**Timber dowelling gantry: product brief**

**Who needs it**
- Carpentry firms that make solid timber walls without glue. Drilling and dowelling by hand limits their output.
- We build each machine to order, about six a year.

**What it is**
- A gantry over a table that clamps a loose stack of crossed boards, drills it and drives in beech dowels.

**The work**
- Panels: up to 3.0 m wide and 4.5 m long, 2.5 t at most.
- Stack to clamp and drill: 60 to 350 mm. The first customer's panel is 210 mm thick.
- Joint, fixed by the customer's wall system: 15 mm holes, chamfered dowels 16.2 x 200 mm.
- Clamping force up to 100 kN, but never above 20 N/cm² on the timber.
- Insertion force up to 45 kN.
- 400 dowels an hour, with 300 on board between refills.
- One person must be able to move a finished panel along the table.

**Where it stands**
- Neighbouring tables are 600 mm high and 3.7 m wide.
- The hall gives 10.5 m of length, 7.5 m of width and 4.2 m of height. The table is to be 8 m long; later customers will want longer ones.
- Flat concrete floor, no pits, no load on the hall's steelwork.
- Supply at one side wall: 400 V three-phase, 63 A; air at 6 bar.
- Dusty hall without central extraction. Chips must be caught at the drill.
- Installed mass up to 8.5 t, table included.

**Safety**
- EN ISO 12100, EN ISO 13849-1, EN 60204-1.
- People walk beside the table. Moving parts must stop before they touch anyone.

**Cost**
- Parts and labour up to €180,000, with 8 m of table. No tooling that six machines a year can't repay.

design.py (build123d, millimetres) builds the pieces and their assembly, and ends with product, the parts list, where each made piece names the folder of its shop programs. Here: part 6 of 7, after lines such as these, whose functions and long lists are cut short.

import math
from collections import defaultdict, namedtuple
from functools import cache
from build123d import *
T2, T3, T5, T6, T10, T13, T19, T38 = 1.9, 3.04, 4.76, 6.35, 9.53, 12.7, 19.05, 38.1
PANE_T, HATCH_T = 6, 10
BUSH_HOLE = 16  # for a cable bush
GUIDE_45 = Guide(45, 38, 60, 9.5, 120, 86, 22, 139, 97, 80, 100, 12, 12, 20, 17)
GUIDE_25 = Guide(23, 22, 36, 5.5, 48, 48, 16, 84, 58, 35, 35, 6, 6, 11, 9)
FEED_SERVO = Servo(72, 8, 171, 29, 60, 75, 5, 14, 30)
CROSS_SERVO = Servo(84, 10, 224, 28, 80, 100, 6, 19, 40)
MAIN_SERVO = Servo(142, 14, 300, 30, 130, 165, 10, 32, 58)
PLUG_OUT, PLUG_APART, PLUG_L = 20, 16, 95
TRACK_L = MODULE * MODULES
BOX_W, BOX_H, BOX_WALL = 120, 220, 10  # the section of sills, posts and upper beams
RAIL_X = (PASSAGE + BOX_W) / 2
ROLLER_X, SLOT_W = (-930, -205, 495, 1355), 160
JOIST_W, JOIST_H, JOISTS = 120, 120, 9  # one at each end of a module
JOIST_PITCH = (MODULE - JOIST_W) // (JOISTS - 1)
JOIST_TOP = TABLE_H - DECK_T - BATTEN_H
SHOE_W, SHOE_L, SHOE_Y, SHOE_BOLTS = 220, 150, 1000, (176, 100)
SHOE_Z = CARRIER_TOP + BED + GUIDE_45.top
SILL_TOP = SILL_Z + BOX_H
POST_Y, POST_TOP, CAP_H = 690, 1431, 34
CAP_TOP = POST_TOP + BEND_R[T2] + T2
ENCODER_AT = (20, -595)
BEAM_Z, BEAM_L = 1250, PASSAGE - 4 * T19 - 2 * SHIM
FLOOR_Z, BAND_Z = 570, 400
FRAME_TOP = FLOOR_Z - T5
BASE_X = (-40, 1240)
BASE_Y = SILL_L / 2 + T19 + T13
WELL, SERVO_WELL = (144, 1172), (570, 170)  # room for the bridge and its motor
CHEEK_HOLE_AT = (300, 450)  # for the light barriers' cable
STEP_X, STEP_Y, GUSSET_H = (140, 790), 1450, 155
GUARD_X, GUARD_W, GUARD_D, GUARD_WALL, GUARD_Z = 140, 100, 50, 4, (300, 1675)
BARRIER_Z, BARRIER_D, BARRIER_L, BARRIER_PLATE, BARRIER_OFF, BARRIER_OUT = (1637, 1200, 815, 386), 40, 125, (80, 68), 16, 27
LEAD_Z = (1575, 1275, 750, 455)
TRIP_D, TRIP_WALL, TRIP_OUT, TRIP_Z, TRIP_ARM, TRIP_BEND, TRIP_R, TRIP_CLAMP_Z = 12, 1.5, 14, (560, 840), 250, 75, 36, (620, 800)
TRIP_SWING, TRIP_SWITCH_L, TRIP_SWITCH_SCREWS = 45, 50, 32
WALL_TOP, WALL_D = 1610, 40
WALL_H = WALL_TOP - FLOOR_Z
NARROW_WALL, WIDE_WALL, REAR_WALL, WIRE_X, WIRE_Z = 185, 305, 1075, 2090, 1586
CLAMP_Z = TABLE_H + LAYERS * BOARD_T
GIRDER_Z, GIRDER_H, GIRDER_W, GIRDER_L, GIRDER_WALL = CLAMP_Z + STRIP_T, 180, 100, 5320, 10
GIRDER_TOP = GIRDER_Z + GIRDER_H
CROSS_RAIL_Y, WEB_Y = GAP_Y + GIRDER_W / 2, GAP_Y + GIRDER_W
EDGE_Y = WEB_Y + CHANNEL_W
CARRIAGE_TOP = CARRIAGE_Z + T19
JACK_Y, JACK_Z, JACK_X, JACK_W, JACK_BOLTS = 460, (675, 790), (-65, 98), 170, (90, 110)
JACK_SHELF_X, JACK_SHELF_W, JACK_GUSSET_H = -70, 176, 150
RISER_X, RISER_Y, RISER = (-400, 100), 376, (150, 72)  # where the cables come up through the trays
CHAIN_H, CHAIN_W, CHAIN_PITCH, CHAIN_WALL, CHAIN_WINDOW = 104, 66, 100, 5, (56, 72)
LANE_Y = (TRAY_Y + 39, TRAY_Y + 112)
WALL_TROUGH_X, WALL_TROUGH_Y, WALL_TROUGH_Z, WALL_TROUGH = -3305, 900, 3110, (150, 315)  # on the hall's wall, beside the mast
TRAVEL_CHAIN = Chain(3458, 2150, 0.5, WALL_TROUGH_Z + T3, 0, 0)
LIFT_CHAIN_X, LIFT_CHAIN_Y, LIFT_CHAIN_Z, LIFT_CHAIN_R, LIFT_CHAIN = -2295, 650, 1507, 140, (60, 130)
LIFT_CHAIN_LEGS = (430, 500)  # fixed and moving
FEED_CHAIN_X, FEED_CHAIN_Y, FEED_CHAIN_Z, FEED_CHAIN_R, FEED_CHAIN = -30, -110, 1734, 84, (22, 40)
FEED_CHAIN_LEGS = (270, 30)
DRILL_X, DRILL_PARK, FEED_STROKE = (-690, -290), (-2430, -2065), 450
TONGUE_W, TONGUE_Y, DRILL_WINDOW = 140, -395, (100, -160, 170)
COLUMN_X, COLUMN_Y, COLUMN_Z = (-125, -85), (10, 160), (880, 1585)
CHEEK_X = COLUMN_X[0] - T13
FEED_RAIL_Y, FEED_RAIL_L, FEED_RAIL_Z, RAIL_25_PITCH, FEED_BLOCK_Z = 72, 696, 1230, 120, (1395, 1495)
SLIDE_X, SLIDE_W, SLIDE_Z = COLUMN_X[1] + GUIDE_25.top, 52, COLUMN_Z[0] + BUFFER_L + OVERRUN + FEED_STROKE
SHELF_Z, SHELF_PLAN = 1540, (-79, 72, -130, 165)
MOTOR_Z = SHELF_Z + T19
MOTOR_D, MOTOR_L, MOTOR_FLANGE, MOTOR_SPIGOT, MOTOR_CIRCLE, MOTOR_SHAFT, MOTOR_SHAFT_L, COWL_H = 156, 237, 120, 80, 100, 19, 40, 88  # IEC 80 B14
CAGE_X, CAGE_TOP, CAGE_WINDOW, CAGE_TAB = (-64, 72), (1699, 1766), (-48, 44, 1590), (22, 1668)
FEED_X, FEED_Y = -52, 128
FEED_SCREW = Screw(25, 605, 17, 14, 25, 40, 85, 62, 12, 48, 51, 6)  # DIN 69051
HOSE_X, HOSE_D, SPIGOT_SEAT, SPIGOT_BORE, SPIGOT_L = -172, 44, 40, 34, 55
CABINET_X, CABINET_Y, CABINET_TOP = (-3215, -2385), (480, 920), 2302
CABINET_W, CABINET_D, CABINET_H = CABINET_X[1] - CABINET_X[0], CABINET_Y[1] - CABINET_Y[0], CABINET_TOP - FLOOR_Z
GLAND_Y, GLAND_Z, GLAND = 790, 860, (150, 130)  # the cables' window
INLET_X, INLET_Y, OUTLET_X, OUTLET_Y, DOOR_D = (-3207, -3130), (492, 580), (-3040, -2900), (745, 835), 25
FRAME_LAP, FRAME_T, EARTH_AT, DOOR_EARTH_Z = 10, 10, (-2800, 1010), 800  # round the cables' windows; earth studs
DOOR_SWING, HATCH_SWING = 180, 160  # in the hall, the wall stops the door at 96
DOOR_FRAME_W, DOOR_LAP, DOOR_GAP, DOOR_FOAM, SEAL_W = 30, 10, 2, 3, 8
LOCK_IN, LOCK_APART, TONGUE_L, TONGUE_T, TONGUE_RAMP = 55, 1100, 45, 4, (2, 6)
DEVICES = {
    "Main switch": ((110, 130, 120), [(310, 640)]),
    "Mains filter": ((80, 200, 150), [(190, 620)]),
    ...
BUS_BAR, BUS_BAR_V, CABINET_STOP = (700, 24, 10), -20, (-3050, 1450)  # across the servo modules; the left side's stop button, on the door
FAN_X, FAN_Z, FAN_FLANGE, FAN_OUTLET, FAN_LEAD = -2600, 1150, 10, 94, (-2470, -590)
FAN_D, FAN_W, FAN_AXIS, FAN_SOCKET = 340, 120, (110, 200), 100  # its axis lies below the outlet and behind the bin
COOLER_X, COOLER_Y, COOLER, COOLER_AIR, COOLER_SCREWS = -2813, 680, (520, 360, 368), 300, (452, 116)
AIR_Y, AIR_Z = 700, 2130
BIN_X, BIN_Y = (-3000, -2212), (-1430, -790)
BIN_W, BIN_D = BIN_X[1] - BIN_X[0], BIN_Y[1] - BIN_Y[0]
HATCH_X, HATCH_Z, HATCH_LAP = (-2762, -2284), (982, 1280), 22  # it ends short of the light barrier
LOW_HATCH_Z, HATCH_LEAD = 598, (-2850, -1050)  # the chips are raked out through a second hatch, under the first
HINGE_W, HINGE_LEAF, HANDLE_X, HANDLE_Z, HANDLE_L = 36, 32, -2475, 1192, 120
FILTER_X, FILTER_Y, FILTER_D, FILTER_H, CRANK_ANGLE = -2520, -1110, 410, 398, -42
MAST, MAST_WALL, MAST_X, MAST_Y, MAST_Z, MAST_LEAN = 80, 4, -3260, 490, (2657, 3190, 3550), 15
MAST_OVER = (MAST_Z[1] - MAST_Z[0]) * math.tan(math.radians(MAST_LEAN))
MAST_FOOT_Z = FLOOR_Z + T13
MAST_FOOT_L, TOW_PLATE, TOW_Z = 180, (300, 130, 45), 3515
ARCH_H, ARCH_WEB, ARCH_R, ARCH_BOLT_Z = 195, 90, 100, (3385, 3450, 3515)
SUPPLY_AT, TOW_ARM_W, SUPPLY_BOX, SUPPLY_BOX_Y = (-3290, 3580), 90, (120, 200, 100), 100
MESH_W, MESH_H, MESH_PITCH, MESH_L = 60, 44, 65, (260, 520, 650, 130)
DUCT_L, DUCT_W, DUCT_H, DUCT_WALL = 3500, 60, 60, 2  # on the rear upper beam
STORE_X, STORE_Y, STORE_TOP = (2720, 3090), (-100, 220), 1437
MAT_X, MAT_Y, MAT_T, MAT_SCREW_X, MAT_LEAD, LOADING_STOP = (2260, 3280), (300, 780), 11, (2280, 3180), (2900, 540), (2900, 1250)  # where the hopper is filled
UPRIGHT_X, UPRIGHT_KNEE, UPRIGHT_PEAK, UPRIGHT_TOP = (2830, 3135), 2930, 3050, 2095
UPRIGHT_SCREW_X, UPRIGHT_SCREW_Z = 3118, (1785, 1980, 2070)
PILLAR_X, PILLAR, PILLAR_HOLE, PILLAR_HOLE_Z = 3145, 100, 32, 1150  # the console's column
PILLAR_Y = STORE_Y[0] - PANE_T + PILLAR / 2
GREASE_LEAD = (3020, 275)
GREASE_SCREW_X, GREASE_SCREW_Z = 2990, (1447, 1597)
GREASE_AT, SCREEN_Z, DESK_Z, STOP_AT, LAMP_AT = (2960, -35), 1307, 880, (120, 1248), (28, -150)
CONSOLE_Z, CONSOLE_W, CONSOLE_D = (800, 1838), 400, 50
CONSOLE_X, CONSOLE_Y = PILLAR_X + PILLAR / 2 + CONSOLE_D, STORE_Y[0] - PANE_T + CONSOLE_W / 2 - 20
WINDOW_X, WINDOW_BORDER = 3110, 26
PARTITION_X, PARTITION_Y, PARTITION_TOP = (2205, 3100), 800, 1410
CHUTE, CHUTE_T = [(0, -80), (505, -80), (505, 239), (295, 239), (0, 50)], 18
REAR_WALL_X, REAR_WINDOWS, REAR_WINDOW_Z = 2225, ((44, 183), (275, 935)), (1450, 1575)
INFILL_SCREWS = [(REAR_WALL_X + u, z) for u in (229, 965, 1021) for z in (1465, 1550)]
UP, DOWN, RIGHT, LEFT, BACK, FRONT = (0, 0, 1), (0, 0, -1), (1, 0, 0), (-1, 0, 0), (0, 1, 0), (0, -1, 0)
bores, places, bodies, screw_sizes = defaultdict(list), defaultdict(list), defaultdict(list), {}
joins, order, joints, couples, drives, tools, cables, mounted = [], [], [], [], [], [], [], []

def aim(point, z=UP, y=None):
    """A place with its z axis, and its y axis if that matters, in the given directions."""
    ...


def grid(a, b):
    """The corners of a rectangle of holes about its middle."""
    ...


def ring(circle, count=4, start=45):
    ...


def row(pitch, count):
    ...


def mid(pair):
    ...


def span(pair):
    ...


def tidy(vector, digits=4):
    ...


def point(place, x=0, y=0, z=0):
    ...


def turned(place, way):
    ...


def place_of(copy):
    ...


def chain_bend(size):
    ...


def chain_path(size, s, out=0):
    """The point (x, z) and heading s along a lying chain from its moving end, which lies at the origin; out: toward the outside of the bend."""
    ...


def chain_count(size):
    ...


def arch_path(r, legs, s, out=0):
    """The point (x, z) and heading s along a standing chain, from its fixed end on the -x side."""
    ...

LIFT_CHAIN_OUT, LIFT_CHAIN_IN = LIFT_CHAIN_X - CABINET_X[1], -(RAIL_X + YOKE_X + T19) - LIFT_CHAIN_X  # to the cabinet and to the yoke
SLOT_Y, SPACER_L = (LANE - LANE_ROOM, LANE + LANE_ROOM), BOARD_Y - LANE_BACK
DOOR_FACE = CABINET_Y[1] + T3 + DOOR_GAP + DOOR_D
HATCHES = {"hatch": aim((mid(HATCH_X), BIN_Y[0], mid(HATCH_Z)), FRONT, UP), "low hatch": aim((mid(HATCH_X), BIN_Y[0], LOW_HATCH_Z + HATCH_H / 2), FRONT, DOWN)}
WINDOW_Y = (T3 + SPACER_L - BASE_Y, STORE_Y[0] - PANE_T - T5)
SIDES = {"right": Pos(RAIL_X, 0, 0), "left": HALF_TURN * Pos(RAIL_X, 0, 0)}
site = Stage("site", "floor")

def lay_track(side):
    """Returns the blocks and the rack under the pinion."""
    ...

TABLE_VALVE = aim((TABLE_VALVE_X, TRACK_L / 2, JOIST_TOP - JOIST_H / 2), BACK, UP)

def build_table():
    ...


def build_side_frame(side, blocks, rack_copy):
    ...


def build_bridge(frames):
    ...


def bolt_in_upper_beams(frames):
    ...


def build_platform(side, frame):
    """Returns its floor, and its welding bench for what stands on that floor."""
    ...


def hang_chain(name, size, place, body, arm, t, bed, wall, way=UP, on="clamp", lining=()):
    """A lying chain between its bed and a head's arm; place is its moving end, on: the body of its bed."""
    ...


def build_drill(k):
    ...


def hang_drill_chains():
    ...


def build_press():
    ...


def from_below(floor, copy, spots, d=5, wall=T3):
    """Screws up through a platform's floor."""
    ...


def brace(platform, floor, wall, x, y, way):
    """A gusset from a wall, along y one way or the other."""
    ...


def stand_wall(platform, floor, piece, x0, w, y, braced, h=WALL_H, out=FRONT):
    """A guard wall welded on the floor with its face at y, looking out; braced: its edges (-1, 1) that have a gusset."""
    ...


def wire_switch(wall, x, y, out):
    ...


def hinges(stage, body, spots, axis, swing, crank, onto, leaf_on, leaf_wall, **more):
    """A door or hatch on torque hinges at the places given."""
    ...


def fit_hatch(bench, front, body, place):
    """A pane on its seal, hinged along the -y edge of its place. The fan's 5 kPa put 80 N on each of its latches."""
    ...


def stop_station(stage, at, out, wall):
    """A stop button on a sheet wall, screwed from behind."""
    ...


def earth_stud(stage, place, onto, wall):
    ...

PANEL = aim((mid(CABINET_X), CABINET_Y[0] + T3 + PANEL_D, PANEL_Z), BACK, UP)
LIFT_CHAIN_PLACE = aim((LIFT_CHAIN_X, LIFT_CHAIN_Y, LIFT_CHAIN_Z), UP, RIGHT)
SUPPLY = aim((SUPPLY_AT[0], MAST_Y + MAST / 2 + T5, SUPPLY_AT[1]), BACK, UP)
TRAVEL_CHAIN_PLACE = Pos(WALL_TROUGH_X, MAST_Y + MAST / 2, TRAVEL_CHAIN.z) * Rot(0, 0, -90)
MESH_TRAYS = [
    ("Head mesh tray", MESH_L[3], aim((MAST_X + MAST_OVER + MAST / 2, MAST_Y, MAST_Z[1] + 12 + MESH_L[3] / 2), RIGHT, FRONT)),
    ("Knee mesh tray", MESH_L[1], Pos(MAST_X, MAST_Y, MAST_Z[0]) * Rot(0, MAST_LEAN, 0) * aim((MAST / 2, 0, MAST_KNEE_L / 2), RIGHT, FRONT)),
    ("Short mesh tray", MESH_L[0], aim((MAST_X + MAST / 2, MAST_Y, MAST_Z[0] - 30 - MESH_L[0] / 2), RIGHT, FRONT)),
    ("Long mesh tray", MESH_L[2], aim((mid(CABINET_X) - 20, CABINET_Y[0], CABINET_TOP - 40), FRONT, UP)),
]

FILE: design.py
def furnish_left(floor, platform):
    bench, x = site.beside("cabinet"), mid(CABINET_X)
    shell = bench.put("Cabinet shell", Pos(x, CABINET_Y[0], FLOOR_Z))
    panel = bench.put("Mounting panel", aim(PANEL.position, FRONT, UP), BACK, 500, weld=shell)
    outer = bench.put("Cabinet outer side", Pos(CABINET_X[0], CABINET_Y[0], FLOOR_Z), LEFT, 50, weld=shell)
    inner = bench.put("Cabinet inner side", Pos(CABINET_X[1] - T3, CABINET_Y[0], FLOOR_Z), RIGHT, 50, weld=shell)
    opening = aim((x, CABINET_Y[1], FLOOR_Z + CABINET_H / 2), BACK, UP)
    frame = bench.put("Door frame", opening, BACK, 50, weld=[shell, outer, inner])
    for piece, ((w, h, _), spots) in DEVICES.items():
        for u, v in spots:
            unit = bench.put(piece, PANEL * Pos(u, v, 0), BACK, 450)
            bench.screws(5, [point(PANEL, u, v + lug, 3) for lug in row(h + 22, 2)], FRONT, [(unit, 3)], panel, T3)
    (_, _, deep), modules = DEVICES["Servo drive"]
    bar = bench.put("Bus bar", PANEL * Pos(0, BUS_BAR_V, deep), BACK, 300)
    for k, (u, _) in enumerate(modules):
        bench.screws(5, [point(PANEL, u, BUS_BAR_V, deep + BUS_BAR[2])], FRONT, [(bar, BUS_BAR[2])], f"Servo drive-{k + 1}")
    bench.put("Side grommet", aim((CABINET_X[1], GLAND_Y, GLAND_Z), RIGHT, UP), RIGHT, 30, press=inner)
    bench.put("Floor grommet", Pos(mid(OUTLET_X), mid(OUTLET_Y), FLOOR_Z + T3), [(0, 0, 30), (0, 500, 0)], press=shell)
    bench.put("Roof grommet", aim((mid(INLET_X), mid(INLET_Y), CABINET_TOP), UP), UP, 30, press=shell)
    hood, core = bench.unit(Pos(COOLER_X, COOLER_Y, CABINET_TOP), {"Cooler hood": None, "Cooler core": None})
    bench.screws(5, [(COOLER_X + u, COOLER_Y - COOLER[1] / 2, CABINET_TOP + COOLER_SCREWS[1]) for u in row(COOLER_SCREWS[0], 2)], BACK, [(hood, 2)], core, kind="ISO7380")
    bench.screws(8, [(COOLER_X + u, COOLER_Y + v, CABINET_TOP - T3) for u, v in grid(COOLER[0] - 80, COOLER[1] - 100)], UP, [(shell, T3)], core, then=[(0, 0, -DOOR_FRAME_W), (0, CABINET_D, 0)])
    bench.put("Door seal", opening * Pos(0, 0, T3), BACK, 20, glue=frame)
    site.take(bench)
    from_below(floor, shell, [(x + u, mid(CABINET_Y) + v) for u in (-260, 20, 300) for v in (-150, 110)])
    earth_stud(site, aim((*EARTH_AT, FRAME_TOP), DOWN, FRONT), floor, T5)
    run, arch = site.unit(LIFT_CHAIN_PLACE, {"Lift chain run": None, "Lift chain arch": "clamp"}, UP, 1400)
    site.screws(5, [(CABINET_X[1] + 8, LIFT_CHAIN_Y + LIFT_CHAIN_R + y, LIFT_CHAIN_Z - LIFT_CHAIN_LEGS[0] - 45) for y in (-18, 18)], LEFT, [(run, 8)], inner, T3)
    site.screws(6, [(LIFT_CHAIN_X + LIFT_CHAIN_IN - 8, LIFT_CHAIN_Y - LIFT_CHAIN_R + y, LIFT_CHAIN_Z - LIFT_CHAIN_LEGS[1] - 45) for y in (-12, 12)], RIGHT, [(arch, 8)], bridge.yokes["left"], T19, body="clamp")
    place = aim((CABINET_X[1], AIR_Y, AIR_Z), RIGHT, UP)
    air = site.put("Air unit", place, RIGHT, 50)
    site.screws(5, [point(place, u, v, 6) for u, v in grid(260, 276)], LEFT, [(air, 6)], inner, T3)
    flap, y, z = site.beside("door", "door"), DOOR_FACE, FLOOR_Z + CABINET_H / 2
    door = flap.put("Cabinet door", aim((x, y, z), FRONT, UP))
    handle = flap.put("Handle", aim((CABINET_X[1] - 60, y, z), BACK, RIGHT), BACK, 30)
    flap.screws(6, [(CABINET_X[1] - 60, y - T3, z + u) for u in row(HANDLE_L, 2)], BACK, [(door, T3)], handle, kind="ISO7380")
    earth_stud(flap, aim((CABINET_X[0] + 60, y - T3, DOOR_EARTH_Z), FRONT, UP), door, T3)
    stop_station(flap, (CABINET_STOP[0], y, CABINET_STOP[1]), BACK, door)
    locks = dict(zip(("lower lock", "upper lock"), row(LOCK_APART, 2)))
    for name, u in locks.items():
        at = Vector(CABINET_X[1] - LOCK_IN, y, z + u)
        parts = flap.unit(aim(at - (0, T3, 0), FRONT, UP), {"Lock case": None, "Lock tongue": name}, FRONT, 30)
        flap.hole(door, at, FRONT, 16, T3)  # for the key
        flap.screws(4, [at + (0, 0, v) for v in row(40, 2)], FRONT, [(door, T3)], parts[0], kind="ISO7380")
        flap.joint(name, "hinge", "door", at, BACK, (0, 90), holds_by=list(parts))
    site.take(flap, [(LOCK_IN - DOOR_FRAME_W - TONGUE_L - 3, 0, 0), (0, 80, 0)])
    spots = [aim((CABINET_X[0], CABINET_Y[1] + T3 - 5, z + u), LEFT, BACK) for u in row(CABINET_H / 2 - 200, 3)]
    hinges(site, "door", spots, UP, DOOR_SWING, 0, outer, door, T3, after=dict.fromkeys(locks, 90))
    spot = point(PANEL, *DEVICES["Main switch"][1][0])
    place = aim((spot.X, y, spot.Z), BACK, UP)
    handle = site.put("Switch handle", place, BACK, 60, "door")  # over the switch's shaft, once the door hangs
    site.hole(door, place.position, FRONT, 24, T3)
    site.screws(4, [point(place, u, u, 8) for u in (-24, 24)], FRONT, [(handle, 8)], door, T3, "ISO7380", body="door")

    bench = site.beside("mast")
    heads = []
    for y in (MAST_Y, -MAST_Y):
        part = bench if y > 0 else site.beside("near leg")
        foot = part.put("Mast foot", Pos(MAST_X, y, MAST_FOOT_Z))
        leg = part.put("Mast leg", Pos(MAST_X, y, MAST_FOOT_Z + T10), weld=foot)
        knee = part.put("Mast knee", Pos(MAST_X, y, MAST_Z[0]) * Rot(0, MAST_LEAN, 0), weld=leg)
        heads.append((foot, leg, knee, part.put("Mast head", Pos(MAST_X + MAST_OVER, y, MAST_Z[1]), weld=knee)))
    bench.take(part, FRONT, 100)
    tow = bench.put("Tow plate", Pos(MAST_X + MAST_OVER + MAST / 2, MAST_Y + MAST / 2, TOW_Z), BACK, 50, weld=heads[0][3])
    arm = bench.put("Tow arm", TRAVEL_CHAIN_PLACE, FRONT, 50, weld=tow)
    inlet = bench.put("Supply inlet", SUPPLY, BACK, 80)
    bench.screws(5, [point(SUPPLY, u, v, 4) for u, v in ((-57, -22), (57, 22))], FRONT, [(inlet, 4)], tow, T5)
    for end, (*_, head) in zip((1, -1), heads):
        bench.put("Mast plug", Pos(MAST_X + MAST_OVER, end * MAST_Y, MAST_Z[2]), UP, 30, press=head)
    for side in (-1, 1):
        x = MAST_X + MAST_OVER + side * (MAST + T5) / 2
        arch = bench.put("Mast arch", Pos(x, 0, MAST_Z[2]), (side, 0, 0), 50)
        for end, (*_, head) in zip((1, -1), heads):
            bench.screws(6, [(x + side * T5 / 2, end * MAST_Y, z) for z in ARCH_BOLT_Z], (-side, 0, 0), [(arch, T5)], head, MAST_WALL)
    site.take(bench, LEFT, 400)
    for y, (foot, *_) in zip((MAST_Y, -MAST_Y), heads):
        pad = platform.put("Mast pad", Pos(MAST_X, y, FLOOR_Z), UP, 50, weld=floor)
        site.screws(10, [(MAST_X, y + v, MAST_FOOT_Z + T10) for v in row(MAST_FOOT_L - 44, 2)], DOWN, [(foot, T10)], pad, T13)
    _, leg, knee, head = heads[0]
    for (piece, length, place), onto, wall in zip(MESH_TRAYS, (head, knee, leg, shell), (MAST_WALL,) * 3 + (T3,)):
        mesh = site.put(piece, place, turned(place, UP), 40)
        site.screws(5, [point(place, u, 0, 2) for u in row(length - MESH_PITCH, 2)], turned(place, DOWN), [(mesh, 2)], onto, wall, "ISO7380")
    trough = site.put("Wall trough", Pos(WALL_TROUGH_X, WALL_TROUGH_Y, WALL_TROUGH_Z), BACK, 600, "floor")
    mounted.append(trough)
    box = site.put("Supply box", Pos(WALL_TROUGH_X, SUPPLY_BOX_Y, TRAVEL_CHAIN.bed), UP, 350, "floor")
    site.screws(6, [(WALL_TROUGH_X, SUPPLY_BOX_Y + v, WALL_TROUGH_Z) for v in row(SUPPLY_BOX[1] - 40, 2)], UP, [(trough, T3)], box, body="floor")
    hang_chain("Travel", TRAVEL_CHAIN, TRAVEL_CHAIN_PLACE, "travel", arm, T10, trough, T3, [(0, 250, 0), (0, 0, 900)], "floor")

    bench, x = site.beside("chip bin"), mid(BIN_X)
    front = bench.put("Bin front", Pos(x, BIN_Y[0], FLOOR_Z))
    back = bench.put("Bin back", Pos(x, BIN_Y[0], FLOOR_Z), BACK, 700, weld=front)
    place = aim((FAN_X, BIN_Y[1], FAN_Z), BACK, LEFT)
    fan = bench.put("Chip fan", place, BACK, 50)
    bench.screws(8, [point(place, u, v, -T3) for u, v in grid(180, 180)], BACK, [(back, T3)], fan, FAN_FLANGE, then=[(0, -BIN_D, 0)])  # through the hatch
    cartridge, _ = bench.step([bench.copy("Filter cartridge", Pos(FILTER_X, FILTER_Y, WALL_TOP)), bench.copy("Filter lid", Pos(FILTER_X, FILTER_Y, WALL_TOP) * Rot(0, 0, CRANK_ANGLE))])
    bench.screws(5, [(FILTER_X + u, FILTER_Y + v, WALL_TOP + 4) for u, v in ring(FILTER_D + 22, 4, 0)], DOWN, [(cartridge, 4)], back, T3, "ISO7380")
    bench.hole(back, (*HATCH_LEAD, FLOOR_Z + T3), DOWN, BUSH_HOLE, T3)
    bench.put("Cable bush", Pos(*HATCH_LEAD, FLOOR_Z + T3), [(0, 0, 150), (250, 0, 0), (0, -700, 0)], press=back)  # through the low hatch
    for body, place in HATCHES.items():
        fit_hatch(bench, front, body, place)
    site.hole(floor, (*HATCH_LEAD, FLOOR_Z), DOWN, BUSH_HOLE + 4, T5)
    site.hole(floor, (*FAN_LEAD, FLOOR_Z), DOWN, BUSH_HOLE, T5)
    site.bush(floor, (*FAN_LEAD, FLOOR_Z), UP)
    site.take(bench)
    from_below(floor, back, [(x + u, y) for u in (-260, 260) for y in (-1130, -930)])
    x = -RAIL_X - BASE_X[0] - NARROW_WALL
    for end in (-1, 1):
        wire_switch(stand_wall(platform, floor, "Narrow wall", x, NARROW_WALL, end * BASE_Y, [-1], out=(0, end, 0)), -WIRE_X, end * BASE_Y, (0, end, 0))


STOP, LAMP = Vector(CONSOLE_X, CONSOLE_Y + STOP_AT[0], STOP_AT[1]), Vector(CONSOLE_X - CONSOLE_D + LAMP_AT[0], CONSOLE_Y + LAMP_AT[1], CONSOLE_Z[1])


def furnish_right(floor, platform):
    bench, x = site.beside("dowel store"), mid(STORE_X)
    front = bench.put("Store front", Pos(x, STORE_Y[0], FLOOR_Z))
    back = bench.put("Store back", Pos(x, STORE_Y[0], FLOOR_Z), BACK, 400, weld=front)
    pump, _ = bench.unit(Pos(*GREASE_AT, STORE_TOP), {"Grease pump": None, "Grease cap": None})
    bench.screws(5, [(GREASE_AT[0] + u, GREASE_AT[1] + v, STORE_TOP + 12) for u, v in grid(96, 96)], DOWN, [(pump, 12)], back, T3, singly=True)
    site.hole(floor, (*GREASE_LEAD, FLOOR_Z), DOWN, 30, T5)
    place = aim((STORE_X[0] + 57, STORE_Y[0], 1128), FRONT, UP)
    pocket = bench.put("Document pocket", place, FRONT, 30)
    bench.screws(4, [point(place, u, 0, 2) for u in (-30, 30)], BACK, [(pocket, 2)], front, T3, "ISO7380")
    bench.put("Dowel bundle", Pos(x, mid(STORE_Y), FLOOR_Z + T3), [(0, 0, 400), (0, 400, 0)], rests=back)
    site.take(bench)
    from_below(floor, back, [(x + u, mid(STORE_Y) + v) for u, v in grid(220, 220)])

    bench, y = site.beside("console"), STORE_Y[0] - PANE_T
    foot = bench.put("Column foot", Pos(PILLAR_X, PILLAR_Y, FLOOR_Z))
    column = bench.put("Console column", Pos(PILLAR_X, PILLAR_Y, FLOOR_Z + T10), weld=foot)
    x, v = PILLAR_X + PILLAR / 2, CONSOLE_Y
    site.hole(floor, (PILLAR_X, PILLAR_Y, FLOOR_Z), DOWN, PILLAR_HOLE, T5)
    site.hole(column, (x, PILLAR_Y, PILLAR_HOLE_Z), LEFT, 25, MAST_WALL)
    console = bench.put("Console back", aim((x + CONSOLE_D, v, mid(CONSOLE_Z)), LEFT, UP), RIGHT, 50, weld=column)
    screen = bench.beside("screen")
    upright = screen.put("Upright", Pos(UPRIGHT_X[0], y, FLOOR_Z))
    frame = screen.put("Window frame", Pos(WINDOW_X, mid(WINDOW_Y), FLOOR_Z + WALL_H / 2), FRONT, 50, weld=upright)
    bench.take(screen, FRONT, 50)
    bench.screws(6, [(UPRIGHT_SCREW_X, y - T5, z) for z in UPRIGHT_SCREW_Z], BACK, [(upright, T5)], column, MAST_WALL, "ISO7380")
    bench.put("Column plug", Pos(PILLAR_X, PILLAR_Y, UPRIGHT_TOP), UP, 30, press=column)
    for piece, z, rows in (("Touch panel", SCREEN_Z, (80, 450)), ("Keyboard desk", DESK_Z, (40, 220))):
        unit = bench.put(piece, Pos(x + CONSOLE_D, v, z), RIGHT, 50)
        bench.screws(5, [(x + CONSOLE_D - T3, v + u, z + w) for u in (-60, 140) for w in rows], RIGHT, [(console, T3)], unit)
        bench.hole(console, (CONSOLE_X, v, z + rows[0]), LEFT, 16, T3)
    stop_station(bench, STOP, RIGHT, console)
    lamp, *_ = bench.unit(Pos(LAMP), {f"{colour} lamp": None for colour in ("Red", "Green", "Blue", "Amber")})
    bench.screws(4, [LAMP + (0, u, -T3) for u in (-13, 13)], UP, [(console, T3)], lamp)
    bench.hole(console, LAMP, DOWN, 10, T3)
    pane = bench.put("Window pane", Pos(WINDOW_X + T10, mid(WINDOW_Y), FLOOR_Z + WALL_H / 2), RIGHT, 50)
    bench.screws(5, [(WINDOW_X + T10 + PANE_T, mid(WINDOW_Y) + u, FLOOR_Z + WALL_H / 2 + z) for u in row(span(WINDOW_Y) - WINDOW_BORDER - 2, 2) for z in row(310, 4)], LEFT, [(pane, PANE_T)], frame, T10, "ISO7380", 20)
    sight = site.put("Sight pane", Pos(UPRIGHT_X[0], STORE_Y[0], FLOOR_Z), FRONT, 50)
    site.take(bench, UP, 1600)
    from_below(floor, foot, [(PILLAR_X + u, y + PILLAR + 26) for u in (-28, 28)], 10, T10)
    site.screws(5, [(UPRIGHT_X[0] + u, y - T5, z) for u, z in ((20, 1408), (85, 1408), (20, 620), (225, 620), (225, 1408))], BACK, [(upright, T5), (sight, PANE_T)], front, T3, "ISO7380")
    site.screws(6, [(GREASE_SCREW_X, y - T5, z) for z in GREASE_SCREW_Z], BACK, [(upright, T5)], pump, kind="ISO7380")

    wire_switch(stand_wall(platform, floor, "Wide wall", RAIL_X + BASE_X[0] + 15, WIDE_WALL, -BASE_Y, [1]), WIRE_X, -BASE_Y, FRONT)
    wall = stand_wall(platform, floor, "Window wall", RAIL_X + BASE_X[1] - 50 - WIDE_WALL, WIDE_WALL, -BASE_Y, [])
    for z in row(WALL_H - 160, 2):  # wall and window brace each other
        at = Vector(WINDOW_X + T10 / 2, -BASE_Y, FLOOR_Z + WALL_H / 2 + z)
        spacer = site.put("Spacer", aim(at + (0, T3, 0), BACK), [(-40, 0, 0), (0, 200, 0)])
        site.screws(5, [at], BACK, [(wall, T3), (spacer, SPACER_L)], frame)
    partition = stand_wall(platform, floor, "Partition", PARTITION_X[0], span(PARTITION_X), PARTITION_Y, [-1, 1], PARTITION_TOP - FLOOR_Z)
    stop_station(site, (LOADING_STOP[0], PARTITION_Y, LOADING_STOP[1]), FRONT, partition)
    site.hole(floor, (LOADING_STOP[0], PARTITION_Y + 2 * WALL_D, FLOOR_Z), DOWN, BUSH_HOLE, T5)
    site.bush(floor, (LOADING_STOP[0], PARTITION_Y + 2 * WALL_D, FLOOR_Z), UP)
    mat = site.put("Safety mat", Pos(0, 0, FLOOR_Z), UP, 30)
    site.screws(5, [(x, y, FLOOR_Z + MAT_T) for x in MAT_SCREW_X for y in (MAT_Y[0] + 20, MAT_Y[1] - 20)], DOWN, [(mat, MAT_T)], floor, T5, "ISO7380")
    site.hole(floor, (*MAT_LEAD, FLOOR_Z), DOWN, BUSH_HOLE, T5)
    board = site.put("Chute board", aim((PARTITION_X[0], PARTITION_Y, PARTITION_TOP), FRONT, UP), UP, 100)
    site.screws(5, [(PARTITION_X[0] + u, PARTITION_Y - CHUTE_T, PARTITION_TOP - 40) for u in (60, 440)], BACK, [(board, CHUTE_T)], partition, T3, "ISO7380")
    x, y = REAR_WALL_X + REAR_WALL / 2, BASE_Y - WALL_D - 15
    wall = stand_wall(platform, floor, "Rear wall", REAR_WALL_X, REAR_WALL, y, [])
    infill = site.put("Rear infill", aim((x, y + T3 + SPACER_L, WALL_TOP), BACK, UP), BACK, 50)
    for u, z in reversed(INFILL_SCREWS):
        spacer = site.put("Spacer", aim((u, y + T3, z), BACK), [(0, 0, -200), (0, 200, 0)])
        site.screws(5, [(u, y, z)], BACK, [(wall, T3), (spacer, SPACER_L)], infill, T3)
    for u in row(REAR_WALL - 30, 2):
        brace(platform, floor, wall, x + u, y, -1)


bodies["floor"] = []
tracks = {side: lay_track(side) for side in SIDES}
build_table()
frames = {side: build_side_frame(side, *tracks[side]) for side in SIDES}
bridge = build_bridge(frames)
bolt_in_upper_beams(frames)
platforms = {side: build_platform(side, frames[side]) for side in SIDES}
drills = [build_drill(k) for k in range(len(DRILL_X))]
hang_drill_chains()
press_cross_motor, ram_motor = build_press()
furnish_left(*platforms["left"])
furnish_right(*platforms["right"])
order += site.steps


# ---------------------------------------------------------------- cables, hoses and their ways where covers hide them

BEND = 3.2  # diameters
POWER, ENCODER, CONTROL, AIR, WATER, GREASE = "#f07818 rubber", "#3a9a48 rubber", "black rubber", "#1e46a8 plastic", "white plastic", "#d8c23a plastic"
EARTH = "green-yellow plastic"
SLOT_PITCH = 14
UNDER_Z, DUCT_DROP_Y = 360, 835  # below the stringers; behind the rear posts
Spot = namedtuple("Spot", "body at heading", defaults=(None,))


def on(body, *corners, origin=(0, 0, 0)):
    return [Spot(body, Vector(c) + Vector(origin)) for c in corners]


def lead(d, finish, *runs):
    """A cable along runs of spots; a spot without a heading is a corner, and is rounded."""
    spots = [s for run in runs for s in run]
    ways = [(b.at - a.at).normalized() for a, b in zip(spots, spots[1:])]
    wanted = [0, *(0 if s.heading else BEND * d * math.tan(math.radians(a.get_angle(b)) / 2) for s, a, b in zip(spots[1:], ways, ways[1:])), 0]
    room = [min(1, (b.at - a.at).length / (s + t + 1)) for a, b, s, t in zip(spots, spots[1:], wanted, wanted[1:])]
    through = [(spots[0].body, spots[0].at, spots[0].heading or ways[0])]
    for k, s in enumerate(spots[1:-1], 1):
        t = wanted[k] * min(room[k - 1], room[k])
        through += [(s.body, s.at - ways[k - 1] * t, ways[k - 1]), (s.body, s.at + ways[k] * t, ways[k])] if t > 1 else [(s.body, s.at, s.heading or ways[k])]
    through.append((spots[-1].body, spots[-1].at, spots[-1].heading or ways[-1]))
    cables.append({"d": d, "finish": finish, "through": [[body, tidy(at, 1), tidy(way, 3)] for body, at, way in through]})


def terminal(piece, number=0, u=0):
    """The underside of a cabinet unit's terminal row."""
    (_, h, depth), spots = DEVICES[piece]
    return point(PANEL, spots[number][0] + u, spots[number][1] + 6 - h / 2, depth + 7)


def from_cabinet(start, y, z):
    """Down from a terminal, and forward into a lane before the drives."""
    return on("travel", start, start - (0, 0, 45), (start.X, y, start.Z - 140), (start.X, y, z))


def link(d, a, b, drop=60):
    """A wire from one terminal to another."""
    if abs(a.Z - b.Z) < 100:
        low = min(a.Z, b.Z) - drop
        return lead(d, CONTROL, on("travel", a, (a.X, a.Y, low), (b.X, b.Y, low), b))
    y = CABINET_Y[1] - 50
    lead(d, CONTROL, on("travel", a, a - (0, 0, drop), (a.X, y, a.Z - drop), (b.X, y, b.Z - drop), b - (0, 0, drop), b))


def plug(motor, size, k):
    """The tip of a servo's power (0) or encoder (1) plug, and the way that it points."""
    place = place_of(motor)
    return point(place, (2 * k - 1) * PLUG_APART, size.square / 2 + PLUG_OUT, PLUG_L - size.length), turned(place, UP)


def slot(k):
    return (k % 4 - 1.5) * 12, (k // 4 - 1.5) * 12


def down_from_duct(side, k):
    """From the duct on the rear beam, behind a post, to the space under a platform."""
    u, v = slot(k)
    y, duct_y, x = DUCT_DROP_Y + u, POST_Y + (BOX_W + DUCT_W) / 2 + u, RAIL_X - v
    corners = [(DUCT_L / 2 + 50, duct_y, BEAM_Z - v), (x - 130, y, BEAM_Z - v), (x, y, BEAM_Z - v), (x, y, SILL_TOP + 55 + v), (RAIL_X + 280, y, SILL_TOP + 55 + v), (RAIL_X + 400, y, UNDER_Z + v)]
    return [(side * a, b, c) for a, b, c in corners]


def to_platform(side, start, k):
    """From a terminal to the space under a platform: through the cabinet's floor, or through the duct on the rear beam."""
    u, v = slot(k)
    if side < 0:
        x, y = mid(OUTLET_X) + 2 * u, mid(OUTLET_Y) + 2 * v
        return from_cabinet(start, y, FLOOR_Z + 130) + on("travel", (x, y, FLOOR_Z + 130), (x, y, UNDER_Z + u))
    rise = down_from_duct(-1, k)[2::-1]
    x, y, _ = rise[0]
    return from_cabinet(start, y, GLAND_Z - v) + on("travel", (x, y, GLAND_Z - v), *rise, *down_from_duct(1, k))


platform_slots = {side: iter(range(16)) for side in (-1, 1)}


def platform_lead(d, finish, start, side, *corners):
    run = to_platform(side, start, next(platform_slots[side]))
    end, first = run[-1].at, Vector(corners[0])
    aside = [(first.X, end.Y, end.Z)] if abs(first.X - end.X) > 100 else []
    lead(d, finish, run, on("travel", *aside, (first.X, first.Y, end.Z), *corners[1:]))


def in_chain(place, path, stations, across, bodies_by_s):
    """Spots along a chain's path, which gives (x, z) and the heading at each station."""
    spots = []
    for s in stations:
        (x, z), (u, w) = path(s)
        spots.append(Spot(bodies_by_s(s), point(place, x, across, z), turned(place, (u, 0, w))))
    return spots


def over_arch(place, r, legs, across, out, fixed, moving):
    stations = [0, *(legs[0] + k * math.pi * r / 2 for k in range(3)), sum(legs) + math.pi * r]
    return in_chain(place, lambda s: arch_path(r, legs, s, out), stations, across, lambda s: moving if s else fixed)


def along_chain(place, size, across, out, body, stop=0, fixed="clamp"):
    """From a lying chain's fixed end to its moving end."""
    sag, length = math.radians(size.sag), chain_count(size) * CHAIN_PITCH
    first = size.span / math.sin(sag) * sag
    bend = [first + k * chain_bend(size) * (math.pi - sag) / 2 for k in (2, 1, 0)]
    spots = in_chain(place, lambda s: chain_path(size, s, out), [length, *bend, stop], across, lambda s: fixed if s == length else body)
    return [Spot(s.body, s.at, -s.heading) for s in spots]


bridge_slots = iter(range(21))


def lift_lane():
    """The next free way through the lift chain, and its place (y, z) in the rear channel."""
    k = next(bridge_slots)
    run = over_arch(LIFT_CHAIN_PLACE, LIFT_CHAIN_R, LIFT_CHAIN_LEGS, (k // 3 - 3) * SLOT_PITCH, (k % 3 - 1) * SLOT_PITCH, "travel", "clamp")
    return run, WEB_Y + GIRDER_WALL + 8 + k % 4 * 11.5, GIRDER_Z + GIRDER_WALL + 8 + k // 4 * 12


def to_bridge(start):
    """From a terminal through the lift chain. Returns the spots, and the cable's place in the rear channel."""
    run, y, z = lift_lane()
    foot = run[0].at
    level = GLAND_Z - (foot.X - LIFT_CHAIN_X)
    return from_cabinet(start, foot.Y, level) + on("travel", (foot.X, foot.Y, level)) + run, y, z


def into_channel(run, y, z):
    end = run[-1].at
    return run + on("clamp", (end.X, end.Y, z), (end.X, y, z))


def to_head(run, y, z, chain, riser):
    """Along the rear channel, up through the tray and into a lying chain."""
    entry = chain[0]
    x, lane = riser + (y - WEB_Y - 35) * 2, RISER_Y + (entry.at.Y - mid(LANE_Y)) % span(LANE_Y) - span(LANE_Y) / 2
    climb = [(riser - 230, y, z), (riser - 140, lane, z), (x, lane, z), (x, lane, entry.at.Z), entry.at - entry.heading * 90]
    return into_channel(run, y, z) + on("clamp", *climb) + chain


def wire_supply():
    side = MAST / 2 + MESH_H / 2
    head, leg = MAST_X + MAST_OVER + side, MAST_X + side
    down = lambda v: [(head + 40, inlet.Y, inlet.Z), (head, MAST_Y + v, TOW_Z - 35), (head, MAST_Y + v, MAST_Z[1] - 8), (leg, MAST_Y + v, MAST_Z[0] - 8)]
    inlet, switch, front = point(SUPPLY, -66, 0, 30), terminal("Main switch", 0, 25), CABINET_Y[1] - 120
    inside = [(leg + 8, MAST_Y + 16, CABINET_TOP - 45), (leg + 8, front, CABINET_TOP - 170), (leg + 8, front, switch.Z - 85), (switch.X, switch.Y, switch.Z - 85), switch]
    lead(22, CONTROL, on("travel", inlet, *down(14), *inside))

    def from_hall(across):
        """From the box in the wall's trough, through the gantry's chain and the tow arm."""
        chain = along_chain(TRAVEL_CHAIN_PLACE, TRAVEL_CHAIN, across, 0, "travel", fixed="floor")
        start = chain[0].at
        return on("floor", (start.X, SUPPLY_BOX_Y + SUPPLY_BOX[1] / 2, start.Z)) + chain, chain[-1].at - (0, 110, 0)

    run, end = from_hall(-10)
    socket = point(SUPPLY, 66, 0, 30)
    lead(22, CONTROL, run, on("travel", end, (socket.X - 90, end.Y, socket.Z), socket - (90, 0, 0), socket))
    run, end = from_hall(14)
    x, z = MAST_X + MAST_OVER - MAST, TOW_Z - 30
    inlet += (0, 0, z - inlet.Z)
    tray = point(MESH_TRAYS[-1][2], 0, 0, MESH_H / 2)
    port = Vector(CABINET_X[1] + 55, AIR_Y - 118, AIR_Z - 58)
    lead(14, AIR, run, on("travel", end, (x, end.Y, z), (x, inlet.Y, z), (head, inlet.Y, z), (head, MAST_Y - 14, z - 100), *down(-14)[2:], (leg, MAST_Y - 14, CABINET_TOP + 60), (leg, tray.Y, tray.Z), (CABINET_X[1] - 30, tray.Y, tray.Z), (port.X, tray.Y + 20, port.Z), port))


def wire_earth():
    """From the supply's terminal to the earth bar, and on to the frame and the door."""
    start, bar, y = terminal("Main switch", 0, 45), lambda u: terminal("Earth bar", 0, u), CABINET_Y[1] - 30
    frame, door = (point(place, 0, 22, 4) for place in places["Earth lug"])
    lead(7, EARTH, from_cabinet(start, y, bar(80).Z - 60), on("travel", bar(80) - (0, 0, 60), bar(80)))
    lead(7, EARTH, to_platform(-1, bar(0), 11), on("travel", (frame.X, frame.Y - 60, UNDER_Z + 18), frame - (0, 60, 0), frame))
    lead(4, EARTH, on("travel", bar(-80), bar(-80) - (0, 0, 45), bar(-80) + (0, 150, -45)), on("door", door + (0, -10, 70), door))


def wire_cabinet():
    t = terminal
    for a, b in ((t("Main switch", 0, -25), t("Mains filter", 0, 20)), (t("Mains filter", 0, -20), t("Contactor", 0, 18)), (t("Contactor", 0, -18), t("Contactor", 1, 18)), (t("Contactor", 1, -18), t("Bus supply", 0, 30))):
        link(16, a, b)
    link(16, t("Bus supply"), t("Bus fuses"), 75)  # two cores of 16 mm2
    link(14, t("Bus fuses", 0, 22), t("Ram drive", 0, 30))  # of 10 mm2
    a, end, y = t("Bus fuses", 0, -22), point(place_of("Bus bar-1"), -BUS_BAR[0] / 2 + 12, 0, BUS_BAR[2]), CABINET_Y[1] - 50
    lead(16, CONTROL, on("travel", a, a - (0, 0, 60), (a.X, y, a.Z - 60), (end.X, y, end.Z), end))  # of 16 mm2
    for k in range(8):
        link(6, t("Servo drive", k, 20), t("Servo drive", k + 1, -20), 45)  # 24 V, fieldbus and safe torque off, apart from the DC bus
    link(10, t("Contactor", 1), t("Circuit breakers", 0, -70))
    link(10, t("Mains filter"), t("Circuit breakers", 0, 70), 90)
    for k in range(2):
        link(8, t("Circuit breakers", 0, -50 + 15 * k), t("Inverter", k, 25), 45)
        link(6, t("Safety controller", 0, 64 - 6 * k), t("Inverter", k), 30)
        link(8, t("Circuit breakers", 0, -15 + 15 * k), t("Motor starter", k, 14), 45)
        link(6, t("Safety controller", 0, 74 + 10 * k), t("Motor starter", k, -14), 30)
    link(8, t("Circuit breakers", 0, 45), t("Control supply", 0, 35), 75)
    link(12, t("Control supply"), t("Branch fuses", 0, 40))  # two cores of 10 mm2
    link(8, t("Branch fuses", 0, 24), t("Ram drive", 0, -30), 30)
    link(8, t("Branch fuses", 0, 10), t("Servo drive", 8, 20), 45)
    link(6, t("Safety controller", 0, 94), t("Ram drive", 0, 18), 45)
    link(8, t("Ram drive", 0, -18), t("Servo drive", 8, -12), 75)
    link(6, t("Branch fuses", 0, -8), t("Control computer", 0, 45))
    link(10, t("Branch fuses", 0, -30), t("Safety controller", 0, 90))  # its own supply, and four for the field
    link(6, t("Control computer"), t("Safety controller", 0, 80), 45)
    link(6, t("Control computer", 0, -45), t("Servo drive", 0, -20))
    link(6, t("Safety controller", 0, 70), t("Contactor"), 30)
    a, top, y = t("Circuit breakers", 0, 25), Vector(COOLER_X - COOLER_AIR / 2, COOLER_Y + 40, CABINET_TOP), CABINET_Y[1] - 65
    lead(8, CONTROL, on("travel", a, a - (0, 0, 40), (a.X, y, a.Z - 40), (top.X, y, top.Z - 60), top - (0, 0, 60), top))
    (x, z), y = CABINET_STOP, CABINET_Y[1] - 120
    lead(5, CONTROL, from_cabinet(t("Safety controller", 0, -96), y, z), on("travel", (x - 100, y, z)), on("door", (x, DOOR_FACE - 40, z), (x, DOOR_FACE, z)))
    x, y = CABINET_X[1] + 40, GLAND_Y - 55
    lead(6, CONTROL, from_cabinet(t("Safety controller", 0, 60), y + 25, GLAND_Z), on("travel", (x - 100, y, GLAND_Z), (x - 20, y, GLAND_Z), (x - 20, y, GLAND_Z + 90), (x - 28, y - 60, GLAND_Z + 180), (x - 28, y - 60, AIR_Z - 150), (x, AIR_Y - 5, AIR_Z - 135), (x, AIR_Y, AIR_Z - 95)))

def wire_platforms():
    inputs = iter(terminal("Safety controller", 0, u) for u in range(-90, 60, 9))
    for side, name, drive in ((-1, "left", 8), (1, "right", 7)):
        for k, (d, finish) in enumerate(((12, POWER), (8, ENCODER))):
            tip, way = plug(frames[name].motor, MAIN_SERVO, k)
            turn = tip + way * 70
            platform_lead(d, finish, terminal("Servo drive", drive, 14 * k - 7), side, turn, turn, tip)
        for end in (-1, 1):
            x, y = side * (RAIL_X + GUARD_X), end * (STEP_Y + GUARD_D / 2)

            def to_barrier(k, u):
                out, hood = y + end * (GUARD_D / 2 + BARRIER_OUT), BARRIER_Z[k] + math.copysign(BARRIER_D / 2, LEAD_Z[k] - BARRIER_Z[k])
                return [(x + u, y, LEAD_Z[k]), (x + u, out, LEAD_Z[k]), (x + u, out, hood)]

            hole, z = side * (RAIL_X + CHEEK_HOLE_AT[0]), CHEEK_HOLE_AT[1]
            under = [(hole, end * (BASE_Y - 260), 0), (hole, end * (BASE_Y - 130), z), (hole, end * (BASE_Y + 70), z), (hole, end * (BASE_Y + 130), GUARD_Z[0] - 70), (x - side * 25, end * (BASE_Y + 130), GUARD_Z[0] - 70)]
            platform_lead(5, CONTROL, next(inputs), side, *under, (x - side * 25, y, GUARD_Z[0] - 70), (x - 2.8, y, GUARD_Z[0]), *to_barrier(3, -2.8))
            for k in range(3):
                lead(5, CONTROL, on("travel", *to_barrier(k + 1, 2.8)[::-1], *to_barrier(k, -2.8)))
            face, low, high = y + end * GUARD_D / 2, BARRIER_Z[2] + BARRIER_D / 2, BARRIER_Z[1] - BARRIER_D / 2
            lead(5, CONTROL, on("travel", *[(x, face + end * out, z) for out, z in ((BARRIER_OUT, low), (4, low + 50), (4, high - 50), (BARRIER_OUT, high))]))
            switch, z = side * (RAIL_X + GUARD_X - GUARD_W / 2 - TRIP_OUT), TRIP_CLAMP_Z[1] + TRIP_SWITCH_L / 2
            stem = y + side * 16  # the trip switch is in series with its post's barriers
            lead(4, CONTROL, on("travel", (switch, stem - side * 18, z), (switch, stem - side * 18, z + 40), (switch, face + end * BARRIER_OUT, z + 40), (x - side * 20, face + end * BARRIER_OUT, z + 40), (x - side * 20, face + end * BARRIER_OUT, low)))
            z = CHEEK_HOLE_AT[1]
            if side < 0 or end < 0:
                x, y = side * WIRE_X, end * (WELL[1] - 12)
                platform_lead(5, CONTROL, next(inputs), side, (x + side * 230, y - end * 80, 0), (x + side * 200, y - end * 80, z), (x, y, z), (x, y, WIRE_Z), (x, end * BASE_Y, WIRE_Z))
                lead(3, "#ee5f0a plastic", on("travel", (x, end * (BASE_Y + 22), WIRE_Z), (side * (RAIL_X + GUARD_X - 25), end * STEP_Y, WIRE_Z)))  # pull wire
    platform_lead(9, CONTROL, terminal("Motor starter", 1), -1, (*FAN_LEAD, 0), (*FAN_LEAD, FAN_Z - FAN_AXIS[0] - 78))
    upper, lower = (lambda v, w, place=place: point(place, -HATCH_LAP, v, w) for place in places["Hatch switch"])
    platform_lead(5, CONTROL, next(inputs), -1, (*HATCH_LEAD, 0), (*HATCH_LEAD, lower(-8, 0).Z), lower(-8, -60), lower(-8, -14))
    lead(5, CONTROL, on("travel", lower(8, -14), lower(8, -60), upper(0, -60), upper(0, -14)))
    platform_lead(5, CONTROL, next(inputs), 1, (*MAT_LEAD, 0), (*MAT_LEAD, FLOOR_Z))
    (x, z), y = LOADING_STOP, PARTITION_Y + 2 * WALL_D
    platform_lead(5, CONTROL, next(inputs), 1, (x, y, 0), (x, y, z), (x, PARTITION_Y, z))
    inside = CONSOLE_X - CONSOLE_D / 2 - 2
    ends = [(terminal("Control computer", 0, -20), SCREEN_Z + 80), (terminal("Control computer", 0, 20), DESK_Z + 40)]
    tails = [(start, [(inside, CONSOLE_Y, PILLAR_HOLE_Z), (inside, CONSOLE_Y, z), (CONSOLE_X, CONSOLE_Y, z)]) for start, z in ends]
    tails += [(next(inputs), [(inside, STOP.Y, PILLAR_HOLE_Z), (inside, STOP.Y, STOP.Z), STOP]), (next(inputs), [(LAMP.X, LAMP.Y, PILLAR_HOLE_Z), LAMP])]
    for (start, tail), (u, v) in zip(tails, grid(8, 8)):
        column = (PILLAR_X + u, PILLAR_Y + v, PILLAR_HOLE_Z - u)
        platform_lead(6, CONTROL, start, 1, column, column, (inside, PILLAR_Y + v, PILLAR_HOLE_Z - u), *tail)
    x, y = GREASE_LEAD
    platform_lead(6, CONTROL, next(inputs), 1, (x, y, 0), (x, y, STORE_TOP + 140), (GREASE_AT[0], GREASE_AT[1] + 120, STORE_TOP + 140), (GREASE_AT[0], GREASE_AT[1] + 50, STORE_TOP + 140))
    # The pump greases the four travel blocks, which run in the floor's dust; a distributor on each drill slide feeds its own blocks, and the others have their lubrication units
    block_end, low, z = SHOE_Y - GUIDE_45.length / 2, UNDER_Z - 40, SHOE_Z - 11
    for n, ((side, end), (u, v)) in enumerate(zip(grid(2, 2), ring(16))):
        outlet = Vector(GREASE_AT[0], GREASE_AT[1] + 50, STORE_TOP + 40 + 15 * n)
        corners = [outlet, outlet + (0, 70, 0), (x + u, y + v, outlet.Z), (x + u, y + v, low)]
        if side < 0:
            k = next(platform_slots[1])
            corners += [*down_from_duct(1, k)[::-1], *down_from_duct(-1, k)]
        beside, before = side * (RAIL_X + 200), end * (block_end - 60)
        drop = [(side * (RAIL_X + 460), corners[-1][1], low), (side * (RAIL_X + 460), before, low)]
        lead(6, GREASE, on("travel", *corners, *drop, (beside, before, low), (beside, before, z), (side * RAIL_X, before, z), (side * RAIL_X, end * block_end, z)))
    x, y, z = RAIL_X + BOX_W / 2 + 9, -POST_Y - 85, CAP_TOP + 22
    encoder = Vector(RAIL_X + ENCODER_AT[0], ENCODER_AT[1], z)
    platform_lead(5, CONTROL, next(inputs), 1, (x + 250, y, 0), (x + 200, y, SILL_TOP + 55), (x, y, SILL_TOP + 55), (x, y, z), (x, encoder.Y, z), encoder + (24, 0, 0))
    lead(1, "steel", on("travel", encoder + (15, 25, -10)), on("clamp", (encoder.X + 15, -JACK_Y - JACK_SHELF_W / 2 + T13 / 2, JACK_Z[1] + T19 + JACK_GUSSET_H - 6)))  # draw wire


def wire_table():
    """Air from the hand valve to each roller track in turn."""
    low, far, port = JOIST_TOP - JOIST_H - 20, TRACK_L / 2 - JOIST_PITCH / 2, point(TABLE_VALVE, 20, 0, 20)
    hose = lambda a, b, z: lead(8, AIR, on("floor", (*a, JOIST_TOP), (*a, z), (*b, z), (*b, JOIST_TOP)))
    lead(8, AIR, on("floor", port, (ROLLER_X[-1], port.Y, port.Z), (ROLLER_X[-1], port.Y, low), (ROLLER_X[-1], far, low), (ROLLER_X[-1], far, JOIST_TOP)))
    hose((ROLLER_X[-1], JOIST_W + 60), (ROLLER_X[-1], -JOIST_W - 60), low)
    for y in row(JOIST_PITCH + JOIST_W, 2):
        for a, b in zip(ROLLER_X, ROLLER_X[1:]):
            hose((a + 15, y), (b - 15, y), JOIST_TOP - 45)


def wire_clamp():
    for side, name, drive in ((-1, "left", 6), (1, "right", 5)):
        for k, (d, finish) in enumerate(((12, POWER), (8, ENCODER))):
            run, y, z = to_bridge(terminal("Servo drive", drive, 14 * k - 7))
            tip, _ = plug(bridge.motors[name], MAIN_SERVO, k)
            end, level = run[-1].at, CLAMP_Z + 25
            x, back = (end.X, end.Y) if side < 0 else (-LIFT_CHAIN_X + 15 * k, EDGE_Y + 70)
            if side > 0:
                run = into_channel(run, y, z) + on("clamp", (x, y, z), (x, back, z + 30))
            lead(d, finish, run, on("clamp", (x, back, level), (x, tip.Y, level), (x, tip.Y, tip.Z), tip))


def wire_drill(k):
    name, chain, _, cross_motor, feed_motor, place = drills[k]
    origin, feed, riser = Vector(DRILL_X[k], 0, 0), f"{name} feed", RISER_X[k]
    deck_z, behind = CARRIAGE_TOP + 26, COLUMN_Y[1] + 60

    def arrive(start, across):
        """To the back of the column; returns the spots and the last of them, from the auger."""
        run = to_head(*to_bridge(start), along_chain(place, chain, across, 26, name), riser)
        end = run[-1].at - origin
        end.X = COLUMN_X[1] + 10 + across
        return run + on(name, end, origin=origin), end

    for n, (d, finish) in enumerate(((9, POWER), (7, ENCODER))):
        run, end = arrive(terminal("Servo drive", 2 * k, 14 * n - 7), 22 - 10 * n)
        tip = plug(feed_motor, FEED_SERVO, n)[0] - origin
        lead(d, finish, run, on(name, (end.X, behind + 30, end.Z), (tip.X, behind - 20, tip.Z - 110), (tip.X, tip.Y, tip.Z - 110), tip, origin=origin))
        run, end = arrive(terminal("Servo drive", 2 * k + 1, 14 * n - 7), -10 * n)
        tip, x = plug(cross_motor, CROSS_SERVO, n)[0] - origin, DRILL_WINDOW[0] + 8 + 10 * n
        y, front = behind + 10 * n, -WEB_Y + 30 - 10 * n
        lead(d, finish, run, on(name, (end.X, y, end.Z), (end.X, y, deck_z), (x, y, deck_z), (x, front, deck_z), (tip.X - 20, front, deck_z), (tip.X - 20, tip.Y, deck_z + 50), tip - (0, 0, 60), tip, origin=origin))
    run, end = arrive(terminal("Inverter", k, -20), -22)
    arch = over_arch(Pos(origin) * Pos(FEED_CHAIN_X, FEED_CHAIN_Y, FEED_CHAIN_Z), FEED_CHAIN_R, FEED_CHAIN_LEGS, 0, 0, name, feed)
    foot, x, y, front = arch[0].at - origin, DRILL_WINDOW[0] + 28, behind + 20, DRILL_WINDOW[1] - 30
    corners = [(end.X, y, end.Z), (end.X, y, deck_z), (x, y, deck_z), (x, front, deck_z), (foot.X + 6, front, deck_z), (foot.X + 6, foot.Y, deck_z + 90), foot - (-6, 0, 60)]
    lead(9, POWER, run, on(name, *corners, origin=origin), arch, on(feed, arch[-1].at - origin - (0, 0, 25), (37, FEED_CHAIN_Y + 12, MOTOR_Z + 70), origin=origin))

    neck, apart = point(place_of("Chip fan-1"), FAN_AXIS[0], FAN_SOCKET, FAN_AXIS[1]), (2 * k - 1) * (HOSE_D / 2 + 1)
    x, lane, y, z = neck.X - 300, EDGE_Y + 50 + apart, WEB_Y + GIRDER_WALL + HOSE_D / 2 + 2, GIRDER_TOP - GIRDER_WALL - (HOSE_D + 1) * (k + 0.5)
    loop = on("travel", neck + (0, apart, 0), (x + apart, neck.Y + apart, neck.Z), (x + apart, neck.Y + apart, FLOOR_Z + 30), (x + apart, lane, FLOOR_Z + 30))
    hose = along_chain(place, chain, 0, -8, name, 160)
    entry = hose[0]
    climb = [(CABINET_X[1] - 220, lane, z), (CABINET_X[1] - 60, y, z), (riser - 330, y, z), (riser - 150, RISER_Y, z - 50 * (1 - k)), (riser + 45, RISER_Y, z - 50 * (1 - k)), (riser + 45, RISER_Y, entry.at.Z), entry.at - entry.heading * 60]
    top = chain.z - 8
    lead(HOSE_D, "#c9a878 rubber", loop, on("clamp", *climb), hose, on(name, (CHEEK_X - T10 - 68, chain.lane, top), (HOSE_X, 0, top), (HOSE_X, 0, COLUMN_Z[0] + SPIGOT_L - T19), origin=origin))

    for n, u in enumerate(row(16, 4)):
        x, z, y = -MOTOR_FLANGE / 2 - 14 + 3.5 * n, MOTOR_Z + 5, SHELF_PLAN[2] - T6 - 11
        start = [(u - 10, y, CAGE_TAB[1] - 20), (u - 10, y, CAGE_WINDOW[2] + 14), (u - 10, y + 26 + 3 * n, CAGE_WINDOW[2] + 14), (u - 10, y + 26 + 3 * n, z), (x, y + 26 + 3 * n, z)]
        if n < 2:  # round the shelf's edge to a block
            edge, side, level = SHELF_PLAN[0] - 6, FEED_RAIL_Y - GUIDE_25.block_w / 2, FEED_BLOCK_Z[n] + GUIDE_25.length / 2 - 6
            rest = [(x, -15 - 20 * n, z), (edge, -15 - 20 * n, z), (edge, -15 - 20 * n, level), (SLIDE_X - 10, -15 - 20 * n, level), (SLIDE_X - 10, side, level)]
        else:  # to the nut's two ports
            rest = [(x, 35 - 3 * n, z), (-48 + 3.5 * n, 55 - n, z), (-48 + 3.5 * n, 80, z), (FEED_X - 6 + 4 * n, FEED_Y - FEED_SCREW.flange / 2, z)]
        lead(3, GREASE, on(feed, *start, *rest, origin=origin))
